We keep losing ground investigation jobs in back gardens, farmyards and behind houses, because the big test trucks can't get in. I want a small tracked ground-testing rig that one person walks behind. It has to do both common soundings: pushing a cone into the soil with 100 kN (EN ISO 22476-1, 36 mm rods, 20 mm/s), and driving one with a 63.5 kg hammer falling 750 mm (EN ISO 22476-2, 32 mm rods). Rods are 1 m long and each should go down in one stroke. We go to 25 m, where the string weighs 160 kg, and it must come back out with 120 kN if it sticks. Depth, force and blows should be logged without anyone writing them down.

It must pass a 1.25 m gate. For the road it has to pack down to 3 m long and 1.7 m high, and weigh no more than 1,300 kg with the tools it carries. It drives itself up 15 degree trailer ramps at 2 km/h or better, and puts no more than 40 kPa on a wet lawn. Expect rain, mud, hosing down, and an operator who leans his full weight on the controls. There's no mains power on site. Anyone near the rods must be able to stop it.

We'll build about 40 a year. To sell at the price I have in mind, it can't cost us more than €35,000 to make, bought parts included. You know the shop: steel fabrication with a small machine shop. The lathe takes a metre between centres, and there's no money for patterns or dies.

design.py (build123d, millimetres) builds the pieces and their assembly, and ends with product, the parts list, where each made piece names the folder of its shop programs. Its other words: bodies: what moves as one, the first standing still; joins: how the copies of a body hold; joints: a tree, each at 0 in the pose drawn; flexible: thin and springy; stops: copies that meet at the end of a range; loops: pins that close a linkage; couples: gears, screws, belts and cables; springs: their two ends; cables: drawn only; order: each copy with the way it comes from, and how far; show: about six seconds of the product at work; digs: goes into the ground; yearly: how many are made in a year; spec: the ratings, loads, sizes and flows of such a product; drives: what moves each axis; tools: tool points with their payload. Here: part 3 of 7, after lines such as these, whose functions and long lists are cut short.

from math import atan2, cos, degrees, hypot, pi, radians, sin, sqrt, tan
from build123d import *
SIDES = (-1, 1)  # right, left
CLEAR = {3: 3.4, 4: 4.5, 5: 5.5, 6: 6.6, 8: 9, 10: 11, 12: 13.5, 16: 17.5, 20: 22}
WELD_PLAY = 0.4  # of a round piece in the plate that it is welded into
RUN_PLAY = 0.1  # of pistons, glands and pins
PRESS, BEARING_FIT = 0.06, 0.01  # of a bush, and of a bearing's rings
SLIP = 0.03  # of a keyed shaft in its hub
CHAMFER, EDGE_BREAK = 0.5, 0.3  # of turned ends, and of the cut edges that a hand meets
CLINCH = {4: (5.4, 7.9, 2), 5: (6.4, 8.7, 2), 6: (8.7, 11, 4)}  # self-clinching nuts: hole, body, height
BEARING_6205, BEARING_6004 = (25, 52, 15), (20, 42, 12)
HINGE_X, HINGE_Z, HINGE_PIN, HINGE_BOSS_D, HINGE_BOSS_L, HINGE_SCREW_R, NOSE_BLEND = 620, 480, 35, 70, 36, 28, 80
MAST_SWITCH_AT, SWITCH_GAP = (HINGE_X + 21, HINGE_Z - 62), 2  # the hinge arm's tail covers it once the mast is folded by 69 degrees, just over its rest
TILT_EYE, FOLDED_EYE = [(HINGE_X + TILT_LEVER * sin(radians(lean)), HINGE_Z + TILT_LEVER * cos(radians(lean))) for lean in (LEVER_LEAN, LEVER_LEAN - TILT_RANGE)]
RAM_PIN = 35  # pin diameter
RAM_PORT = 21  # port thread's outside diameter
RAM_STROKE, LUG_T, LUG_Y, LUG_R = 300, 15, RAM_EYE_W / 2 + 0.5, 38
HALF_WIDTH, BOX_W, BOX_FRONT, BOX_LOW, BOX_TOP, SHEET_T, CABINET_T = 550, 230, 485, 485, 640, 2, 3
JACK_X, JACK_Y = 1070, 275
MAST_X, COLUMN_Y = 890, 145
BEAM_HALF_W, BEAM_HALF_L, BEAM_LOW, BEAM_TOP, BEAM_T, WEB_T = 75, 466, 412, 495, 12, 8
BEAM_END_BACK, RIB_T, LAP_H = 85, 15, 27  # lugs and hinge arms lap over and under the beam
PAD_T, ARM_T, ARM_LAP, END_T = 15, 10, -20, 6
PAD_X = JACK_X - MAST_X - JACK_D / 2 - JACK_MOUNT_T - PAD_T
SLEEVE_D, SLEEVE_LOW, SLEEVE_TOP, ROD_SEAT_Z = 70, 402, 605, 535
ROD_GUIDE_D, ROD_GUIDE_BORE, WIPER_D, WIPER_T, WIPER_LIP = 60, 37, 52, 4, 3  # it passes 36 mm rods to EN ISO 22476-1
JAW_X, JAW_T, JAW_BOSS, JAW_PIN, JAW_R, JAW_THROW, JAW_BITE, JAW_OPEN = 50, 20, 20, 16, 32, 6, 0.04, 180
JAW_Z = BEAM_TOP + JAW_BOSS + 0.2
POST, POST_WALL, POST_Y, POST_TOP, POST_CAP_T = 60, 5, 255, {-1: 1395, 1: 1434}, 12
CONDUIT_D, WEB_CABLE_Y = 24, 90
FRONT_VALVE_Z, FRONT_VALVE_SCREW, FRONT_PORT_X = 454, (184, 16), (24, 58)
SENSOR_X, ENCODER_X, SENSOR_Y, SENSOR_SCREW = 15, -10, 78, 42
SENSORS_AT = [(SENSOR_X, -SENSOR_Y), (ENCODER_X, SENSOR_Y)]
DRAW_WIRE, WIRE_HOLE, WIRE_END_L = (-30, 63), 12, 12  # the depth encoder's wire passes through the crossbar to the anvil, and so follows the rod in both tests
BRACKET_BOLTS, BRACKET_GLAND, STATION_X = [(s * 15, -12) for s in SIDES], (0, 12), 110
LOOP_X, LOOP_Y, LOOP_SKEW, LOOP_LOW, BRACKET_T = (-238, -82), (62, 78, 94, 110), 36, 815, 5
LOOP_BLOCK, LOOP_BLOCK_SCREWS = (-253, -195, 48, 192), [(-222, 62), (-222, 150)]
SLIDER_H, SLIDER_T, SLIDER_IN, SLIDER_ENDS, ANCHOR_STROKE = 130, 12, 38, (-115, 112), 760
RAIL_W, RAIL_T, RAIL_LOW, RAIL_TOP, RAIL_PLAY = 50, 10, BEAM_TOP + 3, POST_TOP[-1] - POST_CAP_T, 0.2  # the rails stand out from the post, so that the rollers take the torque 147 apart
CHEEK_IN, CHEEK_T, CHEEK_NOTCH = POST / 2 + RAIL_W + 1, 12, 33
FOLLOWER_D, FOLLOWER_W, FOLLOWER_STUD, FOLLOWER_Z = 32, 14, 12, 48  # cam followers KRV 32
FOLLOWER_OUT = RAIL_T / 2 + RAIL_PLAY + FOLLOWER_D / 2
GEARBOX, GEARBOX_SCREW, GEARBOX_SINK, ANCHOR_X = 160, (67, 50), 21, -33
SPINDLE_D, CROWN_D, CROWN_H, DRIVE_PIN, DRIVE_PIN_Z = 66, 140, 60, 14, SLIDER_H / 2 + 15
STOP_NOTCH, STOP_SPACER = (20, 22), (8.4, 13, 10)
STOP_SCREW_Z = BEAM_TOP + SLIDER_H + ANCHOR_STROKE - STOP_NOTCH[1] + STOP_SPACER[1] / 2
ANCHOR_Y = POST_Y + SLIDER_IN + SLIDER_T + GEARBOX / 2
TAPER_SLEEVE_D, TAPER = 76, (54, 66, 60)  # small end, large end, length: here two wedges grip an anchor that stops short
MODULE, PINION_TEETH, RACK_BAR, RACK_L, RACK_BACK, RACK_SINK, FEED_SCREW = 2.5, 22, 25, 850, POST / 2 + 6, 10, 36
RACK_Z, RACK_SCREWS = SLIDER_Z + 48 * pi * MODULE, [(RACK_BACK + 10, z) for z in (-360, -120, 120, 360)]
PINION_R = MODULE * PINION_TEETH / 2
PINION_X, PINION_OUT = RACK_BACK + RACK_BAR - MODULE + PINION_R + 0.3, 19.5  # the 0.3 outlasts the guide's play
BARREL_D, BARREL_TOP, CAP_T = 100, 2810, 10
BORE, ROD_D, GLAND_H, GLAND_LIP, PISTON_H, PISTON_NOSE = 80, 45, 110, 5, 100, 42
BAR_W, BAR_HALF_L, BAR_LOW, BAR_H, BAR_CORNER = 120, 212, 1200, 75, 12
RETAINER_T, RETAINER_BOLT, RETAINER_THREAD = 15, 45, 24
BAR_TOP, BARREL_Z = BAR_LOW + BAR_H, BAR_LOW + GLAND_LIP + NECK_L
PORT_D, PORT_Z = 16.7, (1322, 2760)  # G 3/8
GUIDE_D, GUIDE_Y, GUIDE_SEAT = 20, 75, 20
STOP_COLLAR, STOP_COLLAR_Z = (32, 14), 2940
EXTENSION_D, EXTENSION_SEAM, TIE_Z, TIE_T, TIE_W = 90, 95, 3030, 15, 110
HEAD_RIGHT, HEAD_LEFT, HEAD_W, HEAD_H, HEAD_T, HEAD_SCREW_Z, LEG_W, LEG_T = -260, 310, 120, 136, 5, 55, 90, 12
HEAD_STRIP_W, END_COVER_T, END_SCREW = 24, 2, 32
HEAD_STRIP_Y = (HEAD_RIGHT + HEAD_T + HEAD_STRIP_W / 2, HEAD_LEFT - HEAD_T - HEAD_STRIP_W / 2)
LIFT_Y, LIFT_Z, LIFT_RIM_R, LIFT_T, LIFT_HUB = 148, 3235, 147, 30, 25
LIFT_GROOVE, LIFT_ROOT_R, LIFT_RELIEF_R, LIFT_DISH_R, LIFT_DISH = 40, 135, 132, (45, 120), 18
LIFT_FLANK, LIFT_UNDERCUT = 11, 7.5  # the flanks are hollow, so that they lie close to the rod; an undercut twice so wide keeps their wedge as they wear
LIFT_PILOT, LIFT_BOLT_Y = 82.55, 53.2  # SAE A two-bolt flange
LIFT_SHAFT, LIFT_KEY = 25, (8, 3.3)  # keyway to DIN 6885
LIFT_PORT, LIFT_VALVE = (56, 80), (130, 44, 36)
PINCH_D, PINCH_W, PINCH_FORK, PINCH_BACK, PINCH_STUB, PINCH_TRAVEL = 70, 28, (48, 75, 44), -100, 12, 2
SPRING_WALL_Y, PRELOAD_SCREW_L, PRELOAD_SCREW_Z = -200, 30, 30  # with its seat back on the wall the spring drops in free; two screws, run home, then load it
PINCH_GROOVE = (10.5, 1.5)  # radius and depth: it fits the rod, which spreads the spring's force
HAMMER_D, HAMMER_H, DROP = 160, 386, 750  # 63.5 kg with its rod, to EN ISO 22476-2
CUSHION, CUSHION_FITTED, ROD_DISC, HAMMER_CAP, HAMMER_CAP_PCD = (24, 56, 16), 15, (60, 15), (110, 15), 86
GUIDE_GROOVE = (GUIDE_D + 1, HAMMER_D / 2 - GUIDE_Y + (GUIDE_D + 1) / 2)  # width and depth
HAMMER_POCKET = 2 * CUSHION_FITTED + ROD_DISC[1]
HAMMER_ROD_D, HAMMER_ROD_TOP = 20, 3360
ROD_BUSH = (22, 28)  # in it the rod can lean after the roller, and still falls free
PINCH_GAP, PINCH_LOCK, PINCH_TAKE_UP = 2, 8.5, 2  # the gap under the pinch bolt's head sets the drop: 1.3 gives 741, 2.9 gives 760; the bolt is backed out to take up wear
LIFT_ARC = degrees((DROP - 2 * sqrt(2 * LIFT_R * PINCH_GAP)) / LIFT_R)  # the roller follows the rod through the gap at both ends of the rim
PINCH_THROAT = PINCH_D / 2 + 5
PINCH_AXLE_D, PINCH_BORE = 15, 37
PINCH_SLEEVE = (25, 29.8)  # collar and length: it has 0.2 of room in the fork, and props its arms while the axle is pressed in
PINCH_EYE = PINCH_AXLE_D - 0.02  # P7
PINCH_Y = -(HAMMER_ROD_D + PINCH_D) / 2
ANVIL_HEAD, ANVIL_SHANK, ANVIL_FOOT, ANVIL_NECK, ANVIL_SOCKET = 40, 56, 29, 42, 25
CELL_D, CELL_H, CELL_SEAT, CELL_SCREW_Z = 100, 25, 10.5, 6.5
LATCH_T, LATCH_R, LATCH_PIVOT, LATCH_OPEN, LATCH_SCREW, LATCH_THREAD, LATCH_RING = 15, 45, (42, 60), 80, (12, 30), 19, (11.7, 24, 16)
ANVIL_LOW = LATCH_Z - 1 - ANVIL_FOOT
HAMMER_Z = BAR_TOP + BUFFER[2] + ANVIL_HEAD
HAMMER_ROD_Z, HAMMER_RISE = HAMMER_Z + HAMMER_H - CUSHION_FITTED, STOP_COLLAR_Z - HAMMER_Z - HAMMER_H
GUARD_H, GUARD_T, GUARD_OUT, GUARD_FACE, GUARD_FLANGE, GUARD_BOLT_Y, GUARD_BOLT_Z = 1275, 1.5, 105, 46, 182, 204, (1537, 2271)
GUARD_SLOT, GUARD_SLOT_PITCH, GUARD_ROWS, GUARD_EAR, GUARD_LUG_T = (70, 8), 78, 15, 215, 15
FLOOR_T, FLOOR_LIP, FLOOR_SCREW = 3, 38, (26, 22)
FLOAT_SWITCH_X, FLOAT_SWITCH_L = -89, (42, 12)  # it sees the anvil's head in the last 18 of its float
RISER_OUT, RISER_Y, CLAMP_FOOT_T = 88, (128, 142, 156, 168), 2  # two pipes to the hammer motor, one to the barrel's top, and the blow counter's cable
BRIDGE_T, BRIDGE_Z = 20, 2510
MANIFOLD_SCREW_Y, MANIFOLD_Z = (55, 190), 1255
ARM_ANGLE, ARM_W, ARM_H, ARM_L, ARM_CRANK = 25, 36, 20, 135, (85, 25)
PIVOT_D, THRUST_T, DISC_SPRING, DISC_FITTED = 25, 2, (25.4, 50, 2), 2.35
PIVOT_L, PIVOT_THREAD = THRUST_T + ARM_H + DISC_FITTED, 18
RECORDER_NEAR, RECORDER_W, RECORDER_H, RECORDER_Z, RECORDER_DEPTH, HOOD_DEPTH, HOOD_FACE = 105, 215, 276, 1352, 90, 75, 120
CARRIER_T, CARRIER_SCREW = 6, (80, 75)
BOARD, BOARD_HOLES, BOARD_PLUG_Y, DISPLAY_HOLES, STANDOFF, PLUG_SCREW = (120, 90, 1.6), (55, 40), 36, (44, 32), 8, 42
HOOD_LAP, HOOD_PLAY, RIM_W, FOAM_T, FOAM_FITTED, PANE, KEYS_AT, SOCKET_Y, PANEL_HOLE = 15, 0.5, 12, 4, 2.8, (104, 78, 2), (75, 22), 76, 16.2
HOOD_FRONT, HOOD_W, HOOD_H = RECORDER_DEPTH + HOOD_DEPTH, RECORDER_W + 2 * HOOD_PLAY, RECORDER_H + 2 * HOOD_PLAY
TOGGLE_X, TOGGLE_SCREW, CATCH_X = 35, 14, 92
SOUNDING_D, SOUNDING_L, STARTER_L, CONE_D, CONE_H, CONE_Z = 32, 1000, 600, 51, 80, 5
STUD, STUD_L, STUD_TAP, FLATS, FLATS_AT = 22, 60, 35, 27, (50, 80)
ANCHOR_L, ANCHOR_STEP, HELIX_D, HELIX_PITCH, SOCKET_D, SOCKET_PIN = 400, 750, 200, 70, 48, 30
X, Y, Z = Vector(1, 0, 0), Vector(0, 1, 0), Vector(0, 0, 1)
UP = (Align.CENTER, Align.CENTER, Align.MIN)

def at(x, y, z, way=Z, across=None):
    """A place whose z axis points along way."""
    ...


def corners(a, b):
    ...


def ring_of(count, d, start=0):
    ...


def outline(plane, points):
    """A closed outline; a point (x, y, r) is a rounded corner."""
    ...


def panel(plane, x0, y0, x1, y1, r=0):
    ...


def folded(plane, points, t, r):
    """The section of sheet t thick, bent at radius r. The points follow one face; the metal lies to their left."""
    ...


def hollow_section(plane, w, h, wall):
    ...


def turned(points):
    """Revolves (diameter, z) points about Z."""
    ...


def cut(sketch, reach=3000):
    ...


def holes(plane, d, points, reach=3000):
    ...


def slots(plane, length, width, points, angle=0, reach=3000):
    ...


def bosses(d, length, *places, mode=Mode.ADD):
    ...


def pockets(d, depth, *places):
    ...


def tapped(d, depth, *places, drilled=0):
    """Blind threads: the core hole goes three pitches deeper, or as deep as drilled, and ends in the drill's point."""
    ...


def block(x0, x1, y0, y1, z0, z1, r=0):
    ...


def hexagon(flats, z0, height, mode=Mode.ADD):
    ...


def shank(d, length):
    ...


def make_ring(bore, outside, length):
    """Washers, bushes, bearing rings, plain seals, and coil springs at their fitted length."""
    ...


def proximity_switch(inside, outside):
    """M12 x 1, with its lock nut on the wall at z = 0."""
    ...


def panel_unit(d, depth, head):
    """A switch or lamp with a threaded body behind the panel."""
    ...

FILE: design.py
def make_retainer():
    with BuildPart() as plate:
        extrude(panel(Plane.XY, -BAR_W / 2, -BAR_W / 2, BAR_W / 2, BAR_W / 2, 12), RETAINER_T)
        holes(Plane.XY, ROD_D + 13, [(0, 0)])  # what the wiper scrapes off falls through
        holes(Plane.XY, CLEAR[12], corners(RETAINER_BOLT, RETAINER_BOLT))
    return plate.part


def make_port_elbow():
    """It seals in its taper thread, so the barrel needs no flat."""
    with BuildPart() as elbow:
        bosses(PORT_D, 12, at(0, 0, -9))
        block(-12, 12, -12, 12, 3, 26, 7)
    return elbow.part


# ---------------------------------------------------------------- mast foot: x from the rod axis


TAPER_SLEEVE_IN = ANCHOR_Y - TAPER_SLEEVE_D / 2


def beam_plate():
    half = [(BEAM_HALF_W, JACK_Y - 85), (PAD_X, JACK_Y - 55), (PAD_X, JACK_Y + 55), (BEAM_HALF_W, JACK_Y + 85), (BEAM_HALF_W, BEAM_HALF_L), (-BEAM_END_BACK, BEAM_HALF_L), (-BEAM_END_BACK, TAPER_SLEEVE_IN), (-BEAM_HALF_W, TAPER_SLEEVE_IN - 30)]
    extrude(outline(Plane.XY, half + [(x, -y) for x, y in half[::-1]]), BEAM_T)
    holes(Plane.XY, SLEEVE_D + WELD_PLAY, [(0, s * COLUMN_Y) for s in SIDES])
    holes(Plane.XY, ROD_GUIDE_D + WELD_PLAY, [(0, 0)])
    holes(Plane.XY, TAPER_SLEEVE_D + WELD_PLAY, [(ANCHOR_X, s * ANCHOR_Y) for s in SIDES])


def make_beam_bottom():
    with BuildPart() as plate:
        beam_plate()
    return plate.part


def make_beam_top():
    with BuildPart() as plate:
        beam_plate()
        holes(Plane.XY, 6, [(x + s * SENSOR_SCREW, y) for x, y in SENSORS_AT for s in SIDES])
        holes(Plane.XY, CONDUIT_D, SENSORS_AT + [(0, s * POST_Y) for s in SIDES])
    return plate.part


def make_front_web():
    with BuildPart() as web:
        extrude(panel(Plane.YZ, -BEAM_HALF_L, BEAM_LOW + BEAM_T, BEAM_HALF_L, BEAM_TOP - BEAM_T), WEB_T)
        holes(Plane.YZ, 8, [(y, FRONT_VALVE_Z + z) for y, z in corners(*FRONT_VALVE_SCREW)])
    return web.part


def make_rear_web():
    with BuildPart() as web:
        extrude(panel(Plane.YZ, -TAPER_SLEEVE_IN, BEAM_LOW + BEAM_T, TAPER_SLEEVE_IN, BEAM_TOP - BEAM_T), WEB_T)
        holes(Plane.YZ, CONDUIT_D, [(s * WEB_CABLE_Y, FRONT_VALVE_Z) for s in SIDES])
    return web.part


def make_end_plate():
    top = BEAM_TOP + SLIDER_H - 20
    with BuildPart() as plate:
        extrude(outline(Plane.XZ, [(-132, BEAM_LOW + 28, 6), (-BEAM_END_BACK - 10, BEAM_LOW), (10, BEAM_LOW), (28, BEAM_TOP), (28, top, 6), (-140, top, 6)]), END_T / 2, both=True)
    return plate.part


def make_jack_rib():
    with BuildPart() as rib:
        extrude(panel(Plane.XZ, BEAM_HALF_W, BEAM_LOW + BEAM_T, PAD_X, BEAM_TOP - BEAM_T), RIB_T / 2, both=True)
    return rib.part


def saddle(under, over):
    """The jaw of a plate that is welded round the back of the beam, from its lower tip to its upper one."""
    return [(under, BEAM_LOW - LAP_H + 12), (under, BEAM_LOW), (-BEAM_HALF_W, BEAM_LOW), (-BEAM_HALF_W, BEAM_TOP), (over, BEAM_TOP)]


def make_hinge_arm():
    """Inside the chassis' nose. Its tail swings down over the mast switch."""
    x = HINGE_X - MAST_X
    eye = [(x - 32, HINGE_Z + 46, 40), (x - 72, HINGE_Z + 18, 12), (x - 72, HINGE_Z - 42, 12), (x + 10, HINGE_Z - 42, 60)]
    with BuildPart() as arm:
        extrude(outline(Plane.XZ, saddle(ARM_LAP, ARM_LAP) + [(ARM_LAP, BEAM_TOP + 15), (-BEAM_HALF_W, BEAM_TOP + LAP_H), *eye, (-BEAM_HALF_W, BEAM_LOW - LAP_H)]), ARM_T / 2, both=True)
        holes(Plane.XZ, HINGE_PIN, [(x, HINGE_Z)])
    return arm.part


def make_hinge_cheek():
    """Outside the chassis' nose; it passes under the anchor head, and the pin's head is screwed to it."""
    x = HINGE_X - MAST_X
    eye = [(SLIDER_ENDS[0] - 8, BEAM_TOP, 80), (x + 60, HINGE_Z + 44, 60), (x - 44, HINGE_Z + 44, 42), (x - 44, HINGE_Z - 44, 42), (x + 20, HINGE_Z - 44, 60)]
    with BuildPart() as cheek:
        extrude(outline(Plane.XZ, saddle(ARM_LAP, ARM_LAP)[:-1] + eye + [(-BEAM_HALF_W - 30, BEAM_LOW - LAP_H, 60), (-BEAM_HALF_W + 15, BEAM_LOW - LAP_H)]), ARM_T / 2, both=True)
        holes(Plane.XZ, HINGE_PIN, [(x, HINGE_Z)])
        holes(Plane.XZ, 8, [(x + s * HINGE_SCREW_R, HINGE_Z) for s in SIDES])
    return cheek.part


def make_tilt_lug():
    """Its upper jaw reaches across the beam, and carries the pins of the rod clamp."""
    x, z = TILT_EYE[0] - MAST_X, TILT_EYE[1]
    front = [(BEAM_HALF_W, JAW_Z + 25, 10), (-60, JAW_Z + 33, 30), (-112, 600, 60), (x + 28, z + LUG_R, LUG_R - 2)]
    with BuildPart() as lug:
        extrude(outline(Plane.XZ, saddle(-35, BEAM_HALF_W) + front + [(x - LUG_R, z + LUG_R, LUG_R - 2), (x - LUG_R, 600, 100), (-190, 440, 60), (-140, BEAM_LOW - LAP_H, 40), (-50, BEAM_LOW - LAP_H)]), LUG_T / 2, both=True)
        holes(Plane.XZ, RAM_PIN + 0.2, [(x, z)])
        holes(Plane.XZ, JAW_PIN, [(s * JAW_X, JAW_Z) for s in SIDES])
    return lug.part


def make_rod_sleeve(stock=0):
    top, seat, bore = SLEEVE_TOP - SLEEVE_LOW, ROD_SEAT_Z - SLEEVE_LOW, ROD_D + RUN_PLAY - stock
    with BuildPart() as sleeve:
        turned([(36, 0), (SLEEVE_D - 2, 0), (SLEEVE_D, 1), (SLEEVE_D, top - 2), (SLEEVE_D - 4, top), (bore + stock + 2, top), (bore, top - 1 - stock / 2), (bore, seat), (CLEAR[20], seat), (CLEAR[20], seat - 40), (36, seat - 40)])
    return sleeve.part


def make_rod_guide():
    top, bore, mouth, groove = BEAM_TOP - SLEEVE_LOW, ROD_GUIDE_BORE, WIPER_D - 2 * WIPER_LIP, WIPER_LIP + WIPER_T
    with BuildPart() as guide:
        turned([(mouth, 0), (ROD_GUIDE_D, 0), (ROD_GUIDE_D, top), (bore + 4, top), (bore, top - 2), (bore, groove + 2), (mouth, groove + 2), (mouth, groove), (WIPER_D, groove), (WIPER_D, WIPER_LIP), (mouth, WIPER_LIP)])
    return guide.part


def make_rod_wiper():
    return make_ring(SOUNDING_D - 0.6, WIPER_D + 0.4, WIPER_T)


def make_jaw():
    """A toothed cam that falls against the rod, at -x. It lets the rod rise; a rod that sinks draws it tight, at 10 degrees."""
    reach = JAW_X - SOUNDING_D / 2 - JAW_R + JAW_BITE
    centre = Vector(-reach, sqrt(JAW_THROW**2 - reach**2))
    teeth = [centre + Vector(-cos(radians(5 * k)), sin(radians(5 * k))) * (JAW_R - 1.5 * (k % 2)) for k in range(-6, 5)]
    with BuildPart() as jaw:
        with BuildSketch():
            Circle(JAW_BOSS)
            add(outline(Plane.XY, [(0, JAW_BOSS), (0, -JAW_BOSS), (-12, -JAW_BOSS)] + [(p.X, p.Y) for p in teeth] + [(teeth[-1].X + 3, JAW_BOSS)]))
        extrude(amount=JAW_T / 2, both=True)
        holes(Plane.XY, JAW_PIN + 0.3, [(0, 0)])
    return jaw.part


def make_jaw_spacer():
    return make_ring(JAW_PIN + 1, JAW_PIN + 9, LUG_Y - JAW_T / 2 - 0.5)


def make_taper_sleeve():
    top, (small, large, long) = BEAM_TOP - SLEEVE_LOW, TAPER
    with BuildPart() as sleeve:
        turned([(small + 4, 0), (TAPER_SLEEVE_D - 2, 0), (TAPER_SLEEVE_D, 1), (TAPER_SLEEVE_D, top), (large, top), (small, top - long), (small, 2)])
    return sleeve.part


def post(side):
    extrude(hollow_section(Plane.XY.offset(BEAM_TOP), POST, POST, POST_WALL), POST_TOP[side] - POST_CAP_T - BEAM_TOP)
    holes(Plane.XZ.offset(-side * POST / 2), 8, [(0, STOP_SCREW_Z)], 10)


def make_right_post():
    with BuildPart() as tube:
        post(-1)
    return tube.part


def make_left_post():
    with BuildPart() as tube:
        post(1)
    return tube.part


def make_rail():
    with BuildPart() as rail:
        block(POST / 2, POST / 2 + RAIL_W, -RAIL_T / 2, RAIL_T / 2, RAIL_LOW, RAIL_TOP)
    return rail.part


def make_rack_rail():
    with BuildPart() as rail:
        add(make_rail())
        holes(Plane.XZ, 6, [(x, RACK_Z + z) for x, z in RACK_SCREWS])
    return rail.part


def post_cap(d, threads):
    half = POST / 2
    block(-half, half, -half, half, -POST_CAP_T, 0, 2 * POST_WALL)
    holes(Plane.XY, d, threads)


def make_right_cap():
    with BuildPart() as cap:
        post_cap(PIVOT_D - 5 + WELD_PLAY, [(0, 0)])
    return cap.part


def make_left_cap():
    with BuildPart() as cap:
        post_cap(8, BRACKET_BOLTS)
        holes(Plane.XY, 14, [BRACKET_GLAND])
    return cap.part


def make_loop_bracket():
    """On the left post; its outer edge is bent down as a stiffener, and its nose carries the stop station."""
    edge, half, nose = POST / 2 + BRACKET_T + 6, POST / 2, STATION_X + SENSOR_SCREW + 10
    rear, front, inner, outer = LOOP_BLOCK[0], LOOP_BLOCK[1], LOOP_BLOCK[2] - POST_Y, LOOP_BLOCK[3] - POST_Y
    with BuildPart() as bracket:
        extrude(folded(Plane.YZ.offset(-120), [(edge, -35), (edge, BRACKET_T), (0, BRACKET_T)], BRACKET_T, 5), 120 + nose)
        extrude(outline(Plane.XY, [(nose, 0), (nose, -half, 8), (-100, -half), (front, -140), (front, inner, 8), (rear, inner, 8), (rear, outer), (-135, 18), (-120, 18), (-120, 0)]), BRACKET_T)
        holes(Plane.XY, CLEAR[8], BRACKET_BOLTS + [(x, y - POST_Y) for x, y in LOOP_BLOCK_SCREWS])
        holes(Plane.XY, 6, [(STATION_X + s * SENSOR_SCREW, 0) for s in SIDES])
        holes(Plane.XY, 12, [BRACKET_GLAND])  # M12 x 1.5
    return bracket.part


def make_loop_block():
    with BuildPart() as manifold:
        block(*LOOP_BLOCK, -50, 0, 3)
        pockets(8, 16, *[at(x, y, 0) for x, y in LOOP_BLOCK_SCREWS])
    return manifold.part


def sensor_base():
    block(-SENSOR_SCREW - 8, SENSOR_SCREW + 8, -12, 12, 0, 3)
    holes(Plane.XY, CLEAR[6], [(s * SENSOR_SCREW, 0) for s in SIDES])


def make_depth_encoder():
    with BuildPart() as encoder:
        sensor_base()
        block(-32, 32, -27, 27, 0, 62, 6)
        bosses(10, 10, at(DRAW_WIRE[0] - ENCODER_X, DRAW_WIRE[1] - SENSOR_Y, 62))
    return encoder.part


def make_wire_end():
    with BuildPart() as end:
        shank(5, 8)
        hexagon(7, 0, 4)
        bosses(4, WIRE_END_L, at(0, 0, 0))
    return end.part


def make_junction_box():
    with BuildPart() as box:
        sensor_base()
        block(-32, 32, -29, 29, 0, 66, 6)
    return box.part


def make_stop_station():
    with BuildPart() as station:
        add(make_junction_box())
        bosses(22, 20, at(32, 0, 42, X))
        bosses(40, 14, at(52, 0, 42, X))
        bosses(15, 16, at(-32, 0, 52, -X))  # its cable's gland
    return station.part


# ---------------------------------------------------------------- anchor heads: from the post's axis, z outward, y up or down


def make_slider_plate():
    with BuildPart() as plate:
        extrude(panel(Plane.XY, SLIDER_ENDS[0], -SLIDER_H / 2, SLIDER_ENDS[1], SLIDER_H / 2, 5), SLIDER_T)
        for s in SIDES:  # the stop screw meets the floor of the upper notch
            cut(panel(Plane.XY, -STOP_NOTCH[0] / 2, s * (SLIDER_H / 2 - STOP_NOTCH[1]), STOP_NOTCH[0] / 2, s * SLIDER_H, 3))
        holes(Plane.XY, 10, [(ANCHOR_X + x, y) for x, y in corners(*GEARBOX_SCREW)])
        holes(Plane.XY, 32, [(PINION_X, 0)])
        holes(Plane.XY, 8, [(PINION_X, s * FEED_SCREW) for s in SIDES])
    return plate.part

def make_slider_cheek():
    """x points outward. It carries four rollers for a rail's faces and two brass screws for its edge; the notch takes the pinion."""
    half = SLIDER_H / 2 - 1
    with BuildPart() as cheek:
        extrude(outline(Plane.XY, [(-SLIDER_IN, -half, 6), (SLIDER_IN, -half), (SLIDER_IN, half), (-SLIDER_IN, half, 6)]), CHEEK_T / 2, both=True)
        cut(panel(Plane.XY, RAIL_T / 2, -CHEEK_NOTCH, 2 * SLIDER_IN, CHEEK_NOTCH, 3))
        holes(Plane.XY, FOLLOWER_STUD, corners(FOLLOWER_OUT, FOLLOWER_Z))
        holes(Plane.XY, 10, [(0, s * FOLLOWER_Z) for s in SIDES])
    return cheek.part


def make_follower_stud():
    """z = 0 bears on the cheek."""
    d, top = FOLLOWER_STUD - 0.02, FOLLOWER_W + 1.2
    with BuildPart() as stud:
        turned([(0, -25), (FOLLOWER_STUD - 1.5, -25), (FOLLOWER_STUD, -24), (FOLLOWER_STUD, -CHEEK_T), (d, -CHEEK_T), (d, 0), (23, 0), (23, 0.5), (17, 0.5), (17, top - 0.5), (23, top - 0.5), (23, top), (0, top)])
        hexagon(6, top - 6, 7, Mode.SUBTRACT)
    return stud.part


def make_follower_ring():
    return make_ring(17.05, FOLLOWER_D, FOLLOWER_W)


def make_gearbox():
    half = GEARBOX / 2
    with BuildPart() as gearbox:
        block(-half, half, -half, half, -SLIDER_H / 2, SLIDER_H / 2, 4)
        holes(Plane.XY, SPINDLE_D + RUN_PLAY, [(0, 0)])
        pockets(CROWN_D + RUN_PLAY, CROWN_H + 2 * RUN_PLAY, at(0, 0, CROWN_H / 2 + RUN_PLAY))
        holes(Plane.XZ, CLEAR[10], corners(*GEARBOX_SCREW))
        pockets(18, GEARBOX_SINK, *[at(x, s * half, z, Y * s) for x, z in corners(*GEARBOX_SCREW) for s in SIDES])
        with BuildPart(mode=Mode.PRIVATE) as motor:
            turned([(0, 0), (96, 0), (96, 12), (78, 14), (78, 40), (90, 44), (90, 140), (80, 146), (0, 146)])
        add(at(-half, 0, 0, -X) * motor.part)
    return gearbox.part


def make_spindle():
    """The anchor's socket passes through it; a cross pin takes the torque and the pull."""
    bore, low, top, crown = SOCKET_D + 1, 1 - SLIDER_H / 2, DRIVE_PIN_Z + 20, CROWN_H / 2
    with BuildPart() as spindle:
        turned([(bore, low), (SPINDLE_D, low), (SPINDLE_D, -crown), (CROWN_D, -crown), (CROWN_D, crown), (SPINDLE_D, crown), (SPINDLE_D, top), (bore, top)])
        holes(Plane.XZ, DRIVE_PIN + 0.2, [(0, DRIVE_PIN_Z)])
    return spindle.part


def make_feed_motor():
    with BuildPart() as motor:
        with BuildSketch():
            SlotOverall(2 * FEED_SCREW + 22, 44, rotation=90)
        extrude(amount=9)
        turned([(0, -5), (31.5, -5), (31.5, 0), (56, 0), (56, 104), (48, 110), (0, 110)])
        pockets(16.1, 40, at(0, 0, -5, -Z))
        pockets(24.1, 10, at(0, 0, 20))
        holes(Plane.XY, CLEAR[8], [(0, s * FEED_SCREW) for s in SIDES])
    return motor.part


def make_feed_shaft():
    tip = PINION_OUT - SLIDER_T - SLIDER_IN - RACK_BAR / 2
    with BuildPart() as shaft:
        turned([(0, tip), (16, tip), (16, 10.1), (24, 10.1), (24, 19.9), (16, 19.9), (16, 34), (0, 34)])
        block(0, 10, -2.5, 2.5, tip, tip + RACK_BAR)  # key 5 x 5
    return shaft.part


def make_pinion():
    base, root, tip = PINION_R * cos(radians(20)), PINION_R - 1.25 * MODULE, PINION_R + MODULE
    involute = lambda r: sqrt((r / base) ** 2 - 1) - atan2(sqrt((r / base) ** 2 - 1), 1)
    half = lambda r: (pi * MODULE / 2 - 0.15) / (2 * PINION_R) + involute(PINION_R) - involute(max(r, base))
    flank = [(r * cos(half(r)), r * sin(half(r))) for r in (root - 0.5, base, (base + PINION_R) / 2, PINION_R, (PINION_R + tip) / 2, tip)]
    with BuildPart() as pinion:
        with BuildSketch():
            Circle(root)
            with PolarLocations(0, PINION_TEETH):
                Polygon(*[(x, -y) for x, y in flank], *flank[::-1], align=None)
        extrude(amount=RACK_BAR / 2, both=True)
        holes(Plane.XY, 16, [(0, 0)])
        cut(panel(Plane.XY, 0, -2.5, 10.3, 2.5))
    return pinion.part


def make_rack():
    """It lies on the outer face of the front rail; y runs along it from its middle."""
    step, slope, tip = pi * MODULE, tan(radians(20)), RACK_BACK + RACK_BAR
    gap, count = [(tip + 1, step / 4 + (MODULE + 1) * slope), (tip - 2.25 * MODULE, step / 4 - 1.25 * MODULE * slope)], int(RACK_L / 2 / step)
    with BuildPart() as rack:
        block(RACK_BACK, tip, -RACK_L / 2, RACK_L / 2, 0, RACK_BAR)
        with BuildSketch():
            with Locations(*[(0, k * step) for k in range(-count, count + 1)]):
                Polygon(*gap, *[(x, -y) for x, y in gap[::-1]], align=None)
        extrude(amount=RACK_BAR, mode=Mode.SUBTRACT)
        holes(Plane.XY, CLEAR[6], RACK_SCREWS)
        pockets(11, RACK_SINK, *[at(x, y, RACK_BAR) for x, y in RACK_SCREWS])
    return rack.part


# ---------------------------------------------------------------- carriage: x from the rod axis


def make_crossbar():
    with BuildPart() as bar:
        block(-BAR_W / 2, BAR_W / 2, -BAR_HALF_L, BAR_HALF_L, 0, BAR_H, BAR_CORNER)
        holes(Plane.XY, BARREL_D + 0.2, [(0, s * COLUMN_Y) for s in SIDES])
        holes(Plane.XY, ANVIL_SHANK + 0.5, [(0, 0)])
        holes(Plane.XY, WIRE_HOLE, [DRAW_WIRE])
        pockets(CELL_D + 0.2, CELL_SEAT, at(0, 0, 0, -Z))
        pockets(6, 15, at(BAR_W / 2, 0, CELL_SCREW_Z, X))  # for the set screw that holds the load cell
        pockets(GUIDE_D + 0.2, GUIDE_SEAT + 3, *[at(0, s * GUIDE_Y, BAR_H) for s in SIDES])  # the guide rods hang from the tie plate
        tapped(12, RETAINER_THREAD, *[at(x, s * COLUMN_Y + y, 0, -Z) for s in SIDES for x, y in corners(RETAINER_BOLT, RETAINER_BOLT)])
        tapped(8, 18, *[at(-BAR_W / 2, y, MANIFOLD_Z - BAR_LOW, -X) for y in MANIFOLD_SCREW_Y])
        tapped(8, 16, *[at(s * BAR_W / 2, k * FLOOR_SCREW[0], BAR_H - FLOOR_SCREW[1], X * s) for s in SIDES for k in SIDES])
        tapped(10, LATCH_THREAD, at(*LATCH_PIVOT, 0, -Z))
    return bar.part


def make_manifold():
    with BuildPart() as manifold:
        block(-45, 0, 40, 202, -48, 14, 3)
        bosses(22, 16, *[at(-45, y, -26, -X) for y in (90, 150)])  # load-holding and flow valves
        holes(Plane.YZ, CLEAR[8], [(y, 0) for y in MANIFOLD_SCREW_Y])
    return manifold.part


def guide_grooves():
    """Hammer and anvil run on the guide rods in these."""
    wide, deep = GUIDE_GROOVE
    for s in SIDES:
        cut(panel(Plane.XY, -wide / 2, s * (HAMMER_D / 2 - deep), wide / 2, s * HAMMER_D))


def make_anvil():
    """The latch takes it by the neck to push; unlatched, it only sits on the rod."""
    top, neck, socket = HAMMER_Z - ANVIL_LOW, ANVIL_FOOT + LATCH_T + 3, SOUNDING_D + 1
    shank = [(ANVIL_SHANK - 8, 0), (ANVIL_SHANK, 5), (ANVIL_SHANK, ANVIL_FOOT), (ANVIL_NECK, ANVIL_FOOT), (ANVIL_NECK, neck), (ANVIL_SHANK, neck + 4), (ANVIL_SHANK, top - ANVIL_HEAD - 1.5), (ANVIL_SHANK + 3, top - ANVIL_HEAD)]
    with BuildPart() as anvil:
        turned([(0, ANVIL_SOCKET), (socket, ANVIL_SOCKET), (socket, 4), (socket + 8, 0), *shank, (HAMMER_D, top - ANVIL_HEAD), (HAMMER_D, top - 4), (HAMMER_D - 8, top), (0, top)])
        tapped(STUD, STUD_TAP, at(0, 0, ANVIL_SOCKET, -Z))  # for the rod puller
        tapped(5, 10, at(*DRAW_WIRE, top - ANVIL_HEAD, -Z))  # for the depth encoder's wire
        guide_grooves()
    return anvil.part


def make_latch():
    """From the rod axis. Swung in, it lies between the anvil's foot and the load cell."""
    x, y = LATCH_PIVOT
    with BuildPart() as latch:
        with BuildSketch():
            Circle(LATCH_R)
            add(outline(Plane.XY, [(0, 0), (20, -38), (80, -40, 6), (80, -24, 6), (44, -8, 10), (x + 15, y + 15, 14), (x - 15, y + 15, 14)]))
            with BuildLine():
                swing = CenterArc(LATCH_PIVOT, hypot(x, y), degrees(atan2(-y, -x)), -50)
            SlotArc(swing, ANVIL_NECK + 1, mode=Mode.SUBTRACT)
        extrude(amount=LATCH_T)
        holes(Plane.XY, LATCH_SCREW[0] + 0.2, [LATCH_PIVOT])
    return latch.part


HAMMER_CAP_SCREWS = ring_of(4, HAMMER_CAP_PCD, 45)


def make_hammer():
    """Its rod ends in a disc that lies between two cushions in the pocket."""
    bore, floor = ROD_DISC[0] + 0.5, HAMMER_H - HAMMER_POCKET
    with BuildPart() as hammer:
        turned([(0, 0), (HAMMER_D - 6, 0), (HAMMER_D, 3), (HAMMER_D, HAMMER_H - 3), (HAMMER_D - 6, HAMMER_H), (bore + 2, HAMMER_H), (bore, HAMMER_H - 1), (bore, floor), (0, floor)])
        guide_grooves()
        tapped(10, 23, *[at(x, y, HAMMER_H) for x, y in HAMMER_CAP_SCREWS])
    return hammer.part


def make_hammer_cap():
    with BuildPart() as cap:
        add(make_ring(HAMMER_ROD_D + 0.3, *HAMMER_CAP))
        holes(Plane.XY, CLEAR[10], HAMMER_CAP_SCREWS)
    return cap.part


def make_rod_disc():
    d, t = ROD_DISC
    with BuildPart() as disc:
        turned([(CLEAR[12], 0), (d - 2, 0), (d, 1), (d, t - 1), (d - 2, t), (CLEAR[12], t)])
    return disc.part


def make_hammer_rod():
    with BuildPart() as rod:
        Cylinder(HAMMER_ROD_D / 2, HAMMER_ROD_TOP - HAMMER_ROD_Z, align=UP)
        tapped(12, 28, at(0, 0, 0, -Z))
    return rod.part


def make_guide_rod():
    length = TIE_Z - BAR_TOP + GUIDE_SEAT
    with BuildPart() as rod:
        Cylinder(GUIDE_D / 2, length, align=UP)
        tapped(10, 20, at(0, 0, length))
    return rod.part


def make_stop_collar():
    outside, wide = STOP_COLLAR
    with BuildPart() as collar:
        add(make_ring(GUIDE_D, outside, wide))
        pockets(6, outside / 2, at(outside / 2, 0, wide / 2, X))
    return collar.part


def make_set_screw(d, length):
    with BuildPart() as screw:
        shank(d, length)
        hexagon(d / 2, -d / 2, d, Mode.SUBTRACT)
    return screw.part


GUARD_BACK = BARREL_D / 2 + GUARD_T
GUARD_CORNER = GUARD_FACE + GUARD_OUT - GUARD_BACK
BRIDGE_SCREWS = [at(-(GUARD_OUT + GUARD_BACK) / 2, s * (GUARD_FACE + GUARD_CORNER) / 2, 0, Vector(-1, s, 0).normalized(), Z) for s in SIDES]


def make_guard():
    flange, corner = GUARD_BACK, GUARD_CORNER
    ear, rows = GUARD_EAR, [GUARD_H / 2 + GUARD_SLOT_PITCH * (k - (GUARD_ROWS - 1) / 2) for k in range(GUARD_ROWS)]
    line = [(-flange, ear), (-flange, corner), (-GUARD_OUT, GUARD_FACE), (-GUARD_OUT, -GUARD_FACE), (-flange, -corner), (-flange, -ear)]
    with BuildPart() as guard:
        extrude(folded(Plane.XY, line, GUARD_T, 2), GUARD_H)
        levels = [-20] + [z - BAR_TOP + d for z in GUARD_BOLT_Z for d in (-14, 14)] + [GUARD_H + 20]
        for s in SIDES:  # the flanges are cut back between the ears
            for low, high in zip(levels[::2], levels[1::2]):
                cut(panel(Plane.YZ, s * GUARD_FLANGE, low, s * (ear + 20), high, 4))
        holes(Plane.YZ, CLEAR[8], [(s * GUARD_BOLT_Y, z - BAR_TOP) for s in SIDES for z in GUARD_BOLT_Z])
        holes(Plane.YZ, 34, [(s * COLUMN_Y, PORT_Z[0] - BAR_TOP) for s in SIDES])
        for a, b in zip(line[1:4], line[2:5]):  # three columns of slots in each of three faces
            face = Plane((Vector(a) + Vector(b)) / 2, Vector(b) - Vector(a), (Vector(b) - Vector(a)).cross(Z))
            slots(face, *GUARD_SLOT, [(19 * k, z) for k in (-1, 0, 1) for z in rows], 90, 4)
        pockets(CLEAR[6], GUARD_T, *[Pos(0, 0, BRIDGE_Z - BAR_TOP) * place for place in BRIDGE_SCREWS])
    return guard.part


def make_guard_floor():
    """Closes the guard from below, and is screwed to the crossbar's face."""
    face, bend = -BAR_W / 2, 2 * FLOOR_T
    edge = face - bend - 2
    with BuildPart() as floor:
        extrude(folded(Plane.XZ, [(face, -FLOOR_SCREW[1] - 12), (face, 0), (edge, 0)], FLOOR_T, FLOOR_T), FLOOR_LIP, both=True)
        half = [(edge, GUARD_FACE + GUARD_OUT + edge), (-GUARD_OUT, GUARD_FACE)]
        extrude(outline(Plane.XY, half + [(x, -y) for x, y in half[::-1]]), -FLOOR_T)
        holes(Plane.YZ, CLEAR[8], [(s * FLOOR_SCREW[0], -FLOOR_SCREW[1]) for s in SIDES])
        holes(Plane.XY, 12, [(FLOAT_SWITCH_X, 0)])  # M12 x 1, for the float switch; in front it drains the guard
    return floor.part


def make_float_switch():
    with BuildPart() as switch:
        proximity_switch(*FLOAT_SWITCH_L)
    return switch.part


def make_pipe_clamp():
    """Holds the pipes and the cable beside the left column; its foot lies under a guard screw."""
    with BuildPart() as clamp:
        block(-RISER_OUT - 10, -GUARD_BACK, RISER_Y[0] - 10, RISER_Y[-1] + 8, -10, 10, 3)
        block(-GUARD_BACK - CLAMP_FOOT_T, -GUARD_BACK, RISER_Y[0], GUARD_EAR - 1, -10, 10)
        holes(Plane.XY, 10, [(-RISER_OUT, y) for y in RISER_Y[:-1]])
        holes(Plane.XY, 5, [(-RISER_OUT, RISER_Y[-1])])
        holes(Plane.YZ, CLEAR[8], [(GUARD_BOLT_Y, 0)])
    return clamp.part


def make_guard_bridge():
    """Inside the guard, where the folded mast lies on its rest; it stands on both barrels."""
    inset = GUARD_T * tan(radians(22.5))
    half = [(-25, COLUMN_Y - 23), (GUARD_T - GUARD_BACK, COLUMN_Y - 23), (GUARD_T - GUARD_BACK, GUARD_CORNER - inset), (GUARD_T - GUARD_OUT, GUARD_FACE - inset, 3)]
    with BuildPart() as bridge:
        extrude(outline(Plane.XY, half + [(p[0], -p[1], *p[2:]) for p in half[::-1]]), BRIDGE_T / 2, both=True)
        holes(Plane.XY, BARREL_D, [(0, s * COLUMN_Y) for s in SIDES])
        holes(Plane.XY, HAMMER_D + 8, [(0, 0)])
        tapped(6, 11, *[place * Pos(0, 0, -GUARD_T) for place in BRIDGE_SCREWS])
    return bridge.part


def make_guard_lug():
    """A loose saddle on the barrel, about its axis; a guard is screwed to each end."""
    half = BARREL_D / 2
    with BuildPart() as lug:
        block(-half, half, 35, GUARD_EAR - COLUMN_Y, -GUARD_LUG_T / 2, GUARD_LUG_T / 2)
        holes(Plane.XY, BARREL_D, [(0, 0)])
        tapped(8, 18, *[at(s * half, GUARD_BOLT_Y - COLUMN_Y, 0, X * s) for s in SIDES])
    return lug.part


def make_extension():
    d, top, seam = EXTENSION_D, TIE_Z - BARREL_TOP - CAP_T, EXTENSION_SEAM
    with BuildPart() as tube:
        turned([(BORE, 0), (d, 0), (d, seam - 1), (d - 1, seam - 1), (d - 1, seam + 1), (d, seam + 1), (d, top), (BORE, top)])
    return tube.part


def make_tie_plate():
    half = LIFT_Y + LEG_W / 2 + 8
    with BuildPart() as plate:
        block(-TIE_W / 2, TIE_W / 2, -half, half, 0, TIE_T, 6)
        holes(Plane.XY, CLEAR[16], [(0, s * COLUMN_Y) for s in SIDES])
        holes(Plane.XY, CLEAR[10], [(0, s * GUIDE_Y) for s in SIDES])
        holes(Plane.XY, ROD_BUSH[1], [(0, 0)])
    return plate.part


def head_leg(right, left):
    """Inside the head it reaches so far each way."""
    foot, half, top = TIE_Z + TIE_T - LIFT_Z, LEG_W / 2, HEAD_H / 2
    side = lambda upper: [(half, foot)] + ([(half, -top), (upper, -top)] if upper > half else []) + [(upper, top)]
    extrude(outline(Plane.XY, side(left) + [(-x, y) for x, y in side(right)[::-1]]), LEG_T / 2, both=True)
    holes(Plane.XY, 8, [(0, s * HEAD_SCREW_Z) for s in SIDES])


def make_plain_leg():
    with BuildPart() as leg:
        head_leg(LEG_T + 6 - SPRING_WALL_Y - LIFT_Y, LEG_W / 2)
    return leg.part


def make_wheel_leg():
    with BuildPart() as leg:
        head_leg(LIFT_BOLT_Y + 20, LIFT_BOLT_Y + 20)
        holes(Plane.XY, LIFT_PILOT + 0.5, [(0, 0)])
        holes(Plane.XY, 12, [(s * LIFT_BOLT_Y, 0) for s in SIDES])
    return leg.part


def pinch_slot():
    """The roller's axle can give way, close the gap, and follow wear."""
    ahead = PINCH_GAP + PINCH_TAKE_UP
    slots(Plane.YZ, PINCH_STUB + PINCH_TRAVEL + ahead, PINCH_STUB + 0.3, [(PINCH_Y + (ahead - PINCH_TRAVEL) / 2, 0)])


def make_head():
    back, front = -HEAD_W / 2, HEAD_W / 2 - HEAD_T
    with BuildPart() as head:
        extrude(folded(Plane.XY, [(front, HEAD_LEFT), (back, HEAD_LEFT), (back, HEAD_RIGHT), (front, HEAD_RIGHT)], HEAD_T, 5), HEAD_H / 2, both=True)
        holes(Plane.YZ, LIFT_PILOT + 0.25, [(LIFT_Y, 0)])
        holes(Plane.YZ, CLEAR[12], [(LIFT_Y + s * LIFT_BOLT_Y, 0) for s in SIDES])
        pinch_slot()
        slots(Plane.XZ.offset(-HEAD_RIGHT), 2 * PRELOAD_SCREW_Z + 36, 36, [(0, 0)], 90, 10)  # for the spring's bolt and screws
        holes(Plane.YZ, 10, [(-88, -48)])
        holes(Plane.XZ.offset(-HEAD_RIGHT), 6, [(s * END_SCREW, 0) for s in SIDES], 10)
        holes(Plane.XZ.offset(-HEAD_LEFT), 12, [(LIFT_T / 2 - 2, 0)], 10)  # M12 x 1, for the blow counter
    return head.part


HEAD_SCREWS = [(y, s * HEAD_SCREW_Z) for y in (-LIFT_Y, LIFT_Y, *HEAD_STRIP_Y) for s in SIDES]


def make_head_strip():
    with BuildPart() as strip:
        Box(HEAD_STRIP_W, HEAD_H, LEG_T)
        holes(Plane.XY, 8, [(0, s * HEAD_SCREW_Z) for s in SIDES])
    return strip.part


def make_end_cover():
    with BuildPart() as plate:
        extrude(panel(Plane.XY, 10 - HEAD_W / 2, -HEAD_H / 2, HEAD_W / 2 - 10, HEAD_H / 2, 3), END_COVER_T)
        holes(Plane.XY, CLEAR[6], [(s * END_SCREW, 0) for s in SIDES])
    return plate.part


def make_head_front():
    with BuildPart() as plate:
        extrude(panel(Plane.YZ, HEAD_RIGHT, -HEAD_H / 2, HEAD_LEFT, HEAD_H / 2, 3), HEAD_T)
        holes(Plane.YZ, CLEAR[8], HEAD_SCREWS)
        pinch_slot()
    return plate.part


def make_spring_wall():
    with BuildPart() as wall:
        Box(TIE_W - 2 * LEG_T, 100, LEG_T, align=UP)
        holes(Plane.XY, CLEAR[16], [(0, 0)])
        holes(Plane.XY, 10, [(0, s * PRELOAD_SCREW_Z) for s in SIDES])
    return wall.part


def make_spring_seat():
    """It slides on the pinch bolt, and the legs keep it from turning."""
    a, b = TIE_W / 2 - LEG_T - 0.5, PRELOAD_SCREW_Z + 10
    half = [(14, -b), (a, -14), (a, 14), (14, b)]
    with BuildPart() as seat:
        extrude(outline(Plane.XY, half + [(-x, y) for x, y in half[::-1]]), LEG_T)
        holes(Plane.XY, CLEAR[16], [(0, 0)])
    return seat.part


FLANK_CENTRE = Vector(LIFT_Y, 0) + Vector(sin(radians(LIFT_GROOVE / 2)), -cos(radians(LIFT_GROOVE / 2))) * (LIFT_FLANK - HAMMER_ROD_D / 2)  # a flank touches the rod at half the groove's angle
LIFT_RELIEF = (LIFT_ARC - 178, 174)  # between the centres of its round ends, which take 4 degrees each


def lift_wheel_blank(flank):
    half, hub = LIFT_T / 2, LIFT_T / 2 + LIFT_HUB
    groove = [(2 * r, z) for r, z in [(LIFT_ROOT_R, LIFT_UNDERCUT), *flank]]
    boss, rim, c = 2 * LIFT_DISH_R[0], 2 * LIFT_RIM_R, CHAMFER
    back = [(LIFT_SHAFT, c - hub), (LIFT_SHAFT + 2 * c, -hub), (boss - 2 * c, -hub), (boss, c - hub), (boss, -half), (rim - 2 * c, -half), (rim, c - half)]
    turned(back + [(d, -z) for d, z in groove[::-1]] + groove + [(rim, half - c), (rim - 2 * c, half), (LIFT_SHAFT, half)])


def make_lift_wheel():
    """The rod touches it at -x. Turning clockwise, it lifts the rod until the relieved sector comes round."""
    half = LIFT_T / 2
    with BuildPart() as wheel:
        lift_wheel_blank([(LIFT_RIM_R, LIFT_UNDERCUT)])
        with BuildSketch(Plane.XZ):  # a pointed arch
            for s, mode in zip(SIDES, (Mode.ADD, Mode.INTERSECT)):
                with Locations((FLANK_CENTRE.X, s * FLANK_CENTRE.Y)):
                    Circle(LIFT_FLANK, mode=mode)
        revolve(axis=Axis.Z, mode=Mode.SUBTRACT)
        with BuildSketch(Plane.XY.offset(half - LIFT_DISH)):
            Circle(LIFT_DISH_R[1])
            Circle(LIFT_DISH_R[0], mode=Mode.SUBTRACT)
        extrude(amount=LIFT_DISH, mode=Mode.SUBTRACT)
        with BuildSketch():
            with BuildLine():
                relief = CenterArc((0, 0), LIFT_RELIEF_R + 10, LIFT_RELIEF[0], LIFT_RELIEF[1] - LIFT_RELIEF[0])
            SlotArc(relief, 20)
        extrude(amount=LIFT_T, both=True, mode=Mode.SUBTRACT)
        cut(panel(Plane.XY, 0, -LIFT_KEY[0] / 2, LIFT_SHAFT / 2 + LIFT_KEY[1], LIFT_KEY[0] / 2))
    return wheel.part


def make_lift_motor():
    with BuildPart() as motor:
        turned([(0, -8), (LIFT_PILOT, -8), (LIFT_PILOT, 0), (78, 0), (78, 60), (98, 66), (98, 168), (90, 175), (40, 175), (40, 171), (0, 171)])
        for s in SIDES:
            extrude(panel(Plane.XY.offset(14), s * 42, -60, s * 60, 60), 170, mode=Mode.SUBTRACT)
        extrude(outline(Plane.XY, [(-80, 0, 14), (0, -58, 44), (80, 0, 14), (0, 58, 44)]), 14)
        block(-30, 30, -LIFT_PORT[0], 0, LIFT_PORT[1] - 25, LIFT_PORT[1] + 25, 4)  # port face
        pockets(RAM_PORT, 12, at(0, -LIFT_PORT[0], LIFT_PORT[1], -Y))
        bosses(13, 7, *[at(x, y, 175) for x, y in ring_of(7, 68, 90)])  # the end cover's screws
        hexagon(19, 171, 9)  # drain plug
        pockets(32.1, 60, at(0, 0, -8, -Z))
        pockets(44.1, 15, at(0, 0, 40))
        holes(Plane.XY, CLEAR[12], [(s * LIFT_BOLT_Y, 0) for s in SIDES])
    return motor.part


def make_lift_valve():
    """On the hammer motor's port face; it limits the lifting force, and keeps the wheel from running back."""
    long, wide, high = LIFT_VALVE
    with BuildPart() as valve:
        block(-45, long - 45, -wide / 2, wide / 2, 0, high, 3)
        bosses(RAM_PORT, 11, at(0, 0, -11))
        hexagon(27, high, 9)
        bosses(22, 16, at(long - 45, 0, high / 2, X))
    return valve.part


def make_lift_shaft():
    shoulder, tip = -LIFT_T / 2 - LIFT_HUB, LIFT_T / 2 - 2
    with BuildPart() as shaft:
        turned([(0, -110), (32, -110), (32, -99.9), (44, -99.9), (44, -85.1), (32, -85.1), (32, shoulder), (LIFT_SHAFT - SLIP, shoulder), (LIFT_SHAFT - SLIP, tip - 1), (LIFT_SHAFT - 2, tip), (0, tip)])
        block(0, LIFT_SHAFT / 2 + 3, SLIP - LIFT_KEY[0] / 2, LIFT_KEY[0] / 2 - SLIP, shoulder + 6, tip - 6)  # key 8 x 7
        pockets(8, 22, at(0, 0, tip))
    return shaft.part


def pinch_roller_blank(*groove):
    d, half, seat, floor = PINCH_D + 2 * PINCH_GROOVE[1], PINCH_W / 2, BEARING_6004[1] - BEARING_FIT, PINCH_W / 2 - BEARING_6004[2]
    turned([(d - 2, -half), (d, 1 - half), *groove, (d, half - 1), (d - 2, half), (seat + 1, half), (seat, half - 0.5), (seat, floor), (PINCH_BORE, floor), (PINCH_BORE, -floor), (seat, -floor), (seat, 0.5 - half), (seat + 1, -half)])


def make_pinch_roller():
    with BuildPart() as roller:
        pinch_roller_blank()
        Torus(PINCH_D / 2 + PINCH_GROOVE[0], PINCH_GROOVE[0], mode=Mode.SUBTRACT)
    return roller.part


def make_pinch_sleeve():
    """The roller's bearings are pressed up to its collar outside the fork; the axle then slips through it."""
    bore, seat, collar = PINCH_AXLE_D + RUN_PLAY, BEARING_6004[0] + BEARING_FIT, PINCH_SLEEVE[0]
    shoulder, end = PINCH_W / 2 - BEARING_6004[2], PINCH_SLEEVE[1] / 2
    half = [(collar, shoulder), (seat, shoulder), (seat, end - CHAMFER), (seat - 2 * CHAMFER, end), (bore + 2 * CHAMFER, end), (bore, end - CHAMFER)]
    with BuildPart() as sleeve:
        turned([(d, -z) for d, z in half[::-1]] + half)
    return sleeve.part


def make_pinch_fork():
    """From the roller's axis; its back carries the spring."""
    wide, long, high = PINCH_FORK
    back = PINCH_BACK - PINCH_Y
    with BuildPart() as fork:
        block(-wide / 2, wide / 2, back, back + long, -high / 2, high / 2)
        cut(panel(Plane.XY, -PINCH_W / 2 - 1, -PINCH_THROAT, PINCH_W / 2 + 1, long, 7))
        holes(Plane.YZ, PINCH_EYE, [(0, 0)])
        holes(Plane.XZ, 16, [(0, 0)])
        pockets(6, high / 2, at(0, back + PINCH_LOCK, high / 2))  # for the screw that locks the bolt's setting
    return fork.part


def make_pinch_axle(stock=0):
    d, shoulder, tip = PINCH_AXLE_D + BEARING_FIT + stock, HEAD_W / 2 - HEAD_T - 0.2, HEAD_W / 2
    half = [(d, shoulder - 0.5 - stock / 2), (d - 1 - stock, shoulder), (PINCH_STUB, shoulder), (PINCH_STUB, tip - 0.5), (PINCH_STUB - 1, tip), (0, tip)]
    with BuildPart() as axle:
        turned([(d, -z) for d, z in half[::-1]] + half)
    return axle.part


def make_blow_counter():
    with BuildPart() as sensor:
        proximity_switch(HEAD_LEFT - LIFT_Y - LIFT_RIM_R - SWITCH_GAP, 32)
    return sensor.part


# ---------------------------------------------------------------- recorder: x is its depth, from its back


def make_pivot():
    """The recorder's cable passes through it. The nut draws the washer down on its shoulder, so the arm can't loosen it."""
    top, spigot, d = PIVOT_L + PIVOT_THREAD, PIVOT_D - 5, PIVOT_D - RUN_PLAY
    with BuildPart() as pivot:
        turned([(10.5, -POST_CAP_T), (spigot, -POST_CAP_T), (spigot, 0), (d, 0), (d, PIVOT_L), (17.6, PIVOT_L), (17.6, PIVOT_L + 3), (20, PIVOT_L + 3), (20, top - 1), (18, top), (12, top), (12, top - 11), (10.5, top - 11)])
    return pivot.part


def make_swing_arm():
    """It is cranked forward, to keep the recorder out of the anchor head's way."""
    half, (x, y) = ARM_W / 2, ARM_CRANK
    with BuildPart() as arm:
        with BuildSketch():
            Circle(POST / 2)
            add(outline(Plane.XY, [(0, half), (x + half, half - y - 6, 25), (x + half, -ARM_L), (x - half, -ARM_L), (x - half, -y - half + 4, 10), (0, -half)]))
        extrude(amount=ARM_H)
        holes(Plane.XY, PIVOT_D, [(0, 0)])
    return arm.part


def make_carrier():
    with BuildPart() as plate:
        extrude(outline(Plane.YZ, [(-92, -105, 5), (112, -105, 5), (132, -40), (132, 90, 5), (-92, 90, 5)]), -CARRIER_T)
        holes(Plane.YZ, 6, corners(*CARRIER_SCREW))
        holes(Plane.YZ, 8, [(120, 20 - 18 * k) for k in range(4)])
    return plate.part


def make_recorder_shell():
    half = RECORDER_H / 2
    with BuildPart() as shell:
        extrude(folded(Plane.XZ, [(RECORDER_DEPTH, half), (0, half), (0, -half), (RECORDER_DEPTH, -half)], SHEET_T, 2), RECORDER_W / 2 - CABINET_T, both=True)
        holes(Plane.YZ, CLEAR[6], corners(*CARRIER_SCREW))
        holes(Plane.YZ, 4.2, corners(*BOARD_HOLES))
        floor = Plane.XY.offset(-half)
        cut(panel(floor, RECORDER_DEPTH / 2 - 12, -26, RECORDER_DEPTH / 2 + 12, 26, 4), 10)
        holes(floor, CLINCH[4][0], [(RECORDER_DEPTH / 2, s * PLUG_SCREW) for s in SIDES], 10)
        holes(floor, PANEL_HOLE, [(RECORDER_DEPTH / 2, s * SOCKET_Y) for s in SIDES], 10)
    return shell.part


def make_recorder_side():
    half = RECORDER_H / 2
    with BuildPart() as side:
        extrude(outline(Plane.XZ, [(0, -half, 4), (RECORDER_DEPTH, -half), (RECORDER_DEPTH, half), (0, half, 4)]), CABINET_T / 2, both=True)
        holes(Plane.XZ, 4, [(TOGGLE_X, s * TOGGLE_SCREW) for s in SIDES])
    return side.part


CASE_IN = (RECORDER_W / 2 - CABINET_T, RECORDER_H / 2 - SHEET_T)


def rim(a, b, thickness):
    """A flat frame round the case's opening; a and b are its half sizes."""
    with BuildPart() as frame:
        extrude(panel(Plane.XY, -a, -b, a, b), thickness)
        cut(panel(Plane.XY, RIM_W - CASE_IN[0], RIM_W - CASE_IN[1], CASE_IN[0] - RIM_W, CASE_IN[1] - RIM_W, 6))
    return frame.part


def make_case_rim():
    return rim(*CASE_IN, SHEET_T)


def make_hood_rim():
    return rim(HOOD_W / 2, HOOD_H / 2, SHEET_T)


def make_hood_gasket():
    return rim(CASE_IN[0] - 2, CASE_IN[1] - 2, FOAM_T)


HOOD_HALF = [(RECORDER_DEPTH - HOOD_LAP, HOOD_H / 2 + SHEET_T), (RECORDER_DEPTH + 8, HOOD_H / 2 + SHEET_T), (HOOD_FRONT, HOOD_FACE / 2)]
HOOD_LINE = [(x, -z) for x, z in HOOD_HALF] + HOOD_HALF[::-1]


def make_hood():
    """It laps over the case all round."""
    with BuildPart() as hood:
        extrude(folded(Plane.XZ, HOOD_LINE, SHEET_T, 2), HOOD_W / 2, both=True)
        cut(panel(Plane.YZ, -37, -21, 37, 21, 2))
        holes(Plane.YZ, 4.2, corners(*DISPLAY_HOLES))
        holes(Plane.YZ, PANEL_HOLE, corners(*KEYS_AT))
    return hood.part


def make_hood_side():
    with BuildPart() as side:
        extrude(outline(Plane.XZ, HOOD_LINE), SHEET_T / 2, both=True)
    return side.part


def make_pane():
    with BuildPart() as pane:
        extrude(panel(Plane.XY, -PANE[0] / 2, -PANE[1] / 2, PANE[0] / 2, PANE[1] / 2, 4), PANE[2])
    return pane.part


def make_toggle():
    """On the case's side; its loop lies over the catch on the hood."""
    with BuildPart() as toggle:
        block(TOGGLE_X - 6, TOGGLE_X + 6, -TOGGLE_SCREW - 5, TOGGLE_SCREW + 5, 0, 2, 3)
        block(10, 60, -6, 6, 0, 11, 3)  # base and lever
        block(44, CATCH_X + 3, -9, 9, 4, 7, 3)
        cut(panel(Plane.XY, 62, -6, CATCH_X, 6))
        holes(Plane.XY, CLEAR[4], [(TOGGLE_X, s * TOGGLE_SCREW) for s in SIDES])
    return toggle.part


def make_catch():
    with BuildPart() as catch:
        block(CATCH_X - 12, CATCH_X, -5, 5, 0, 7)
    return catch.part


def make_key():
    with BuildPart() as key:
        panel_unit(16, 30, [(18, 0), (18, 2), (13, 2), (13, 1.5), (0, 1.5)])
    return key.part
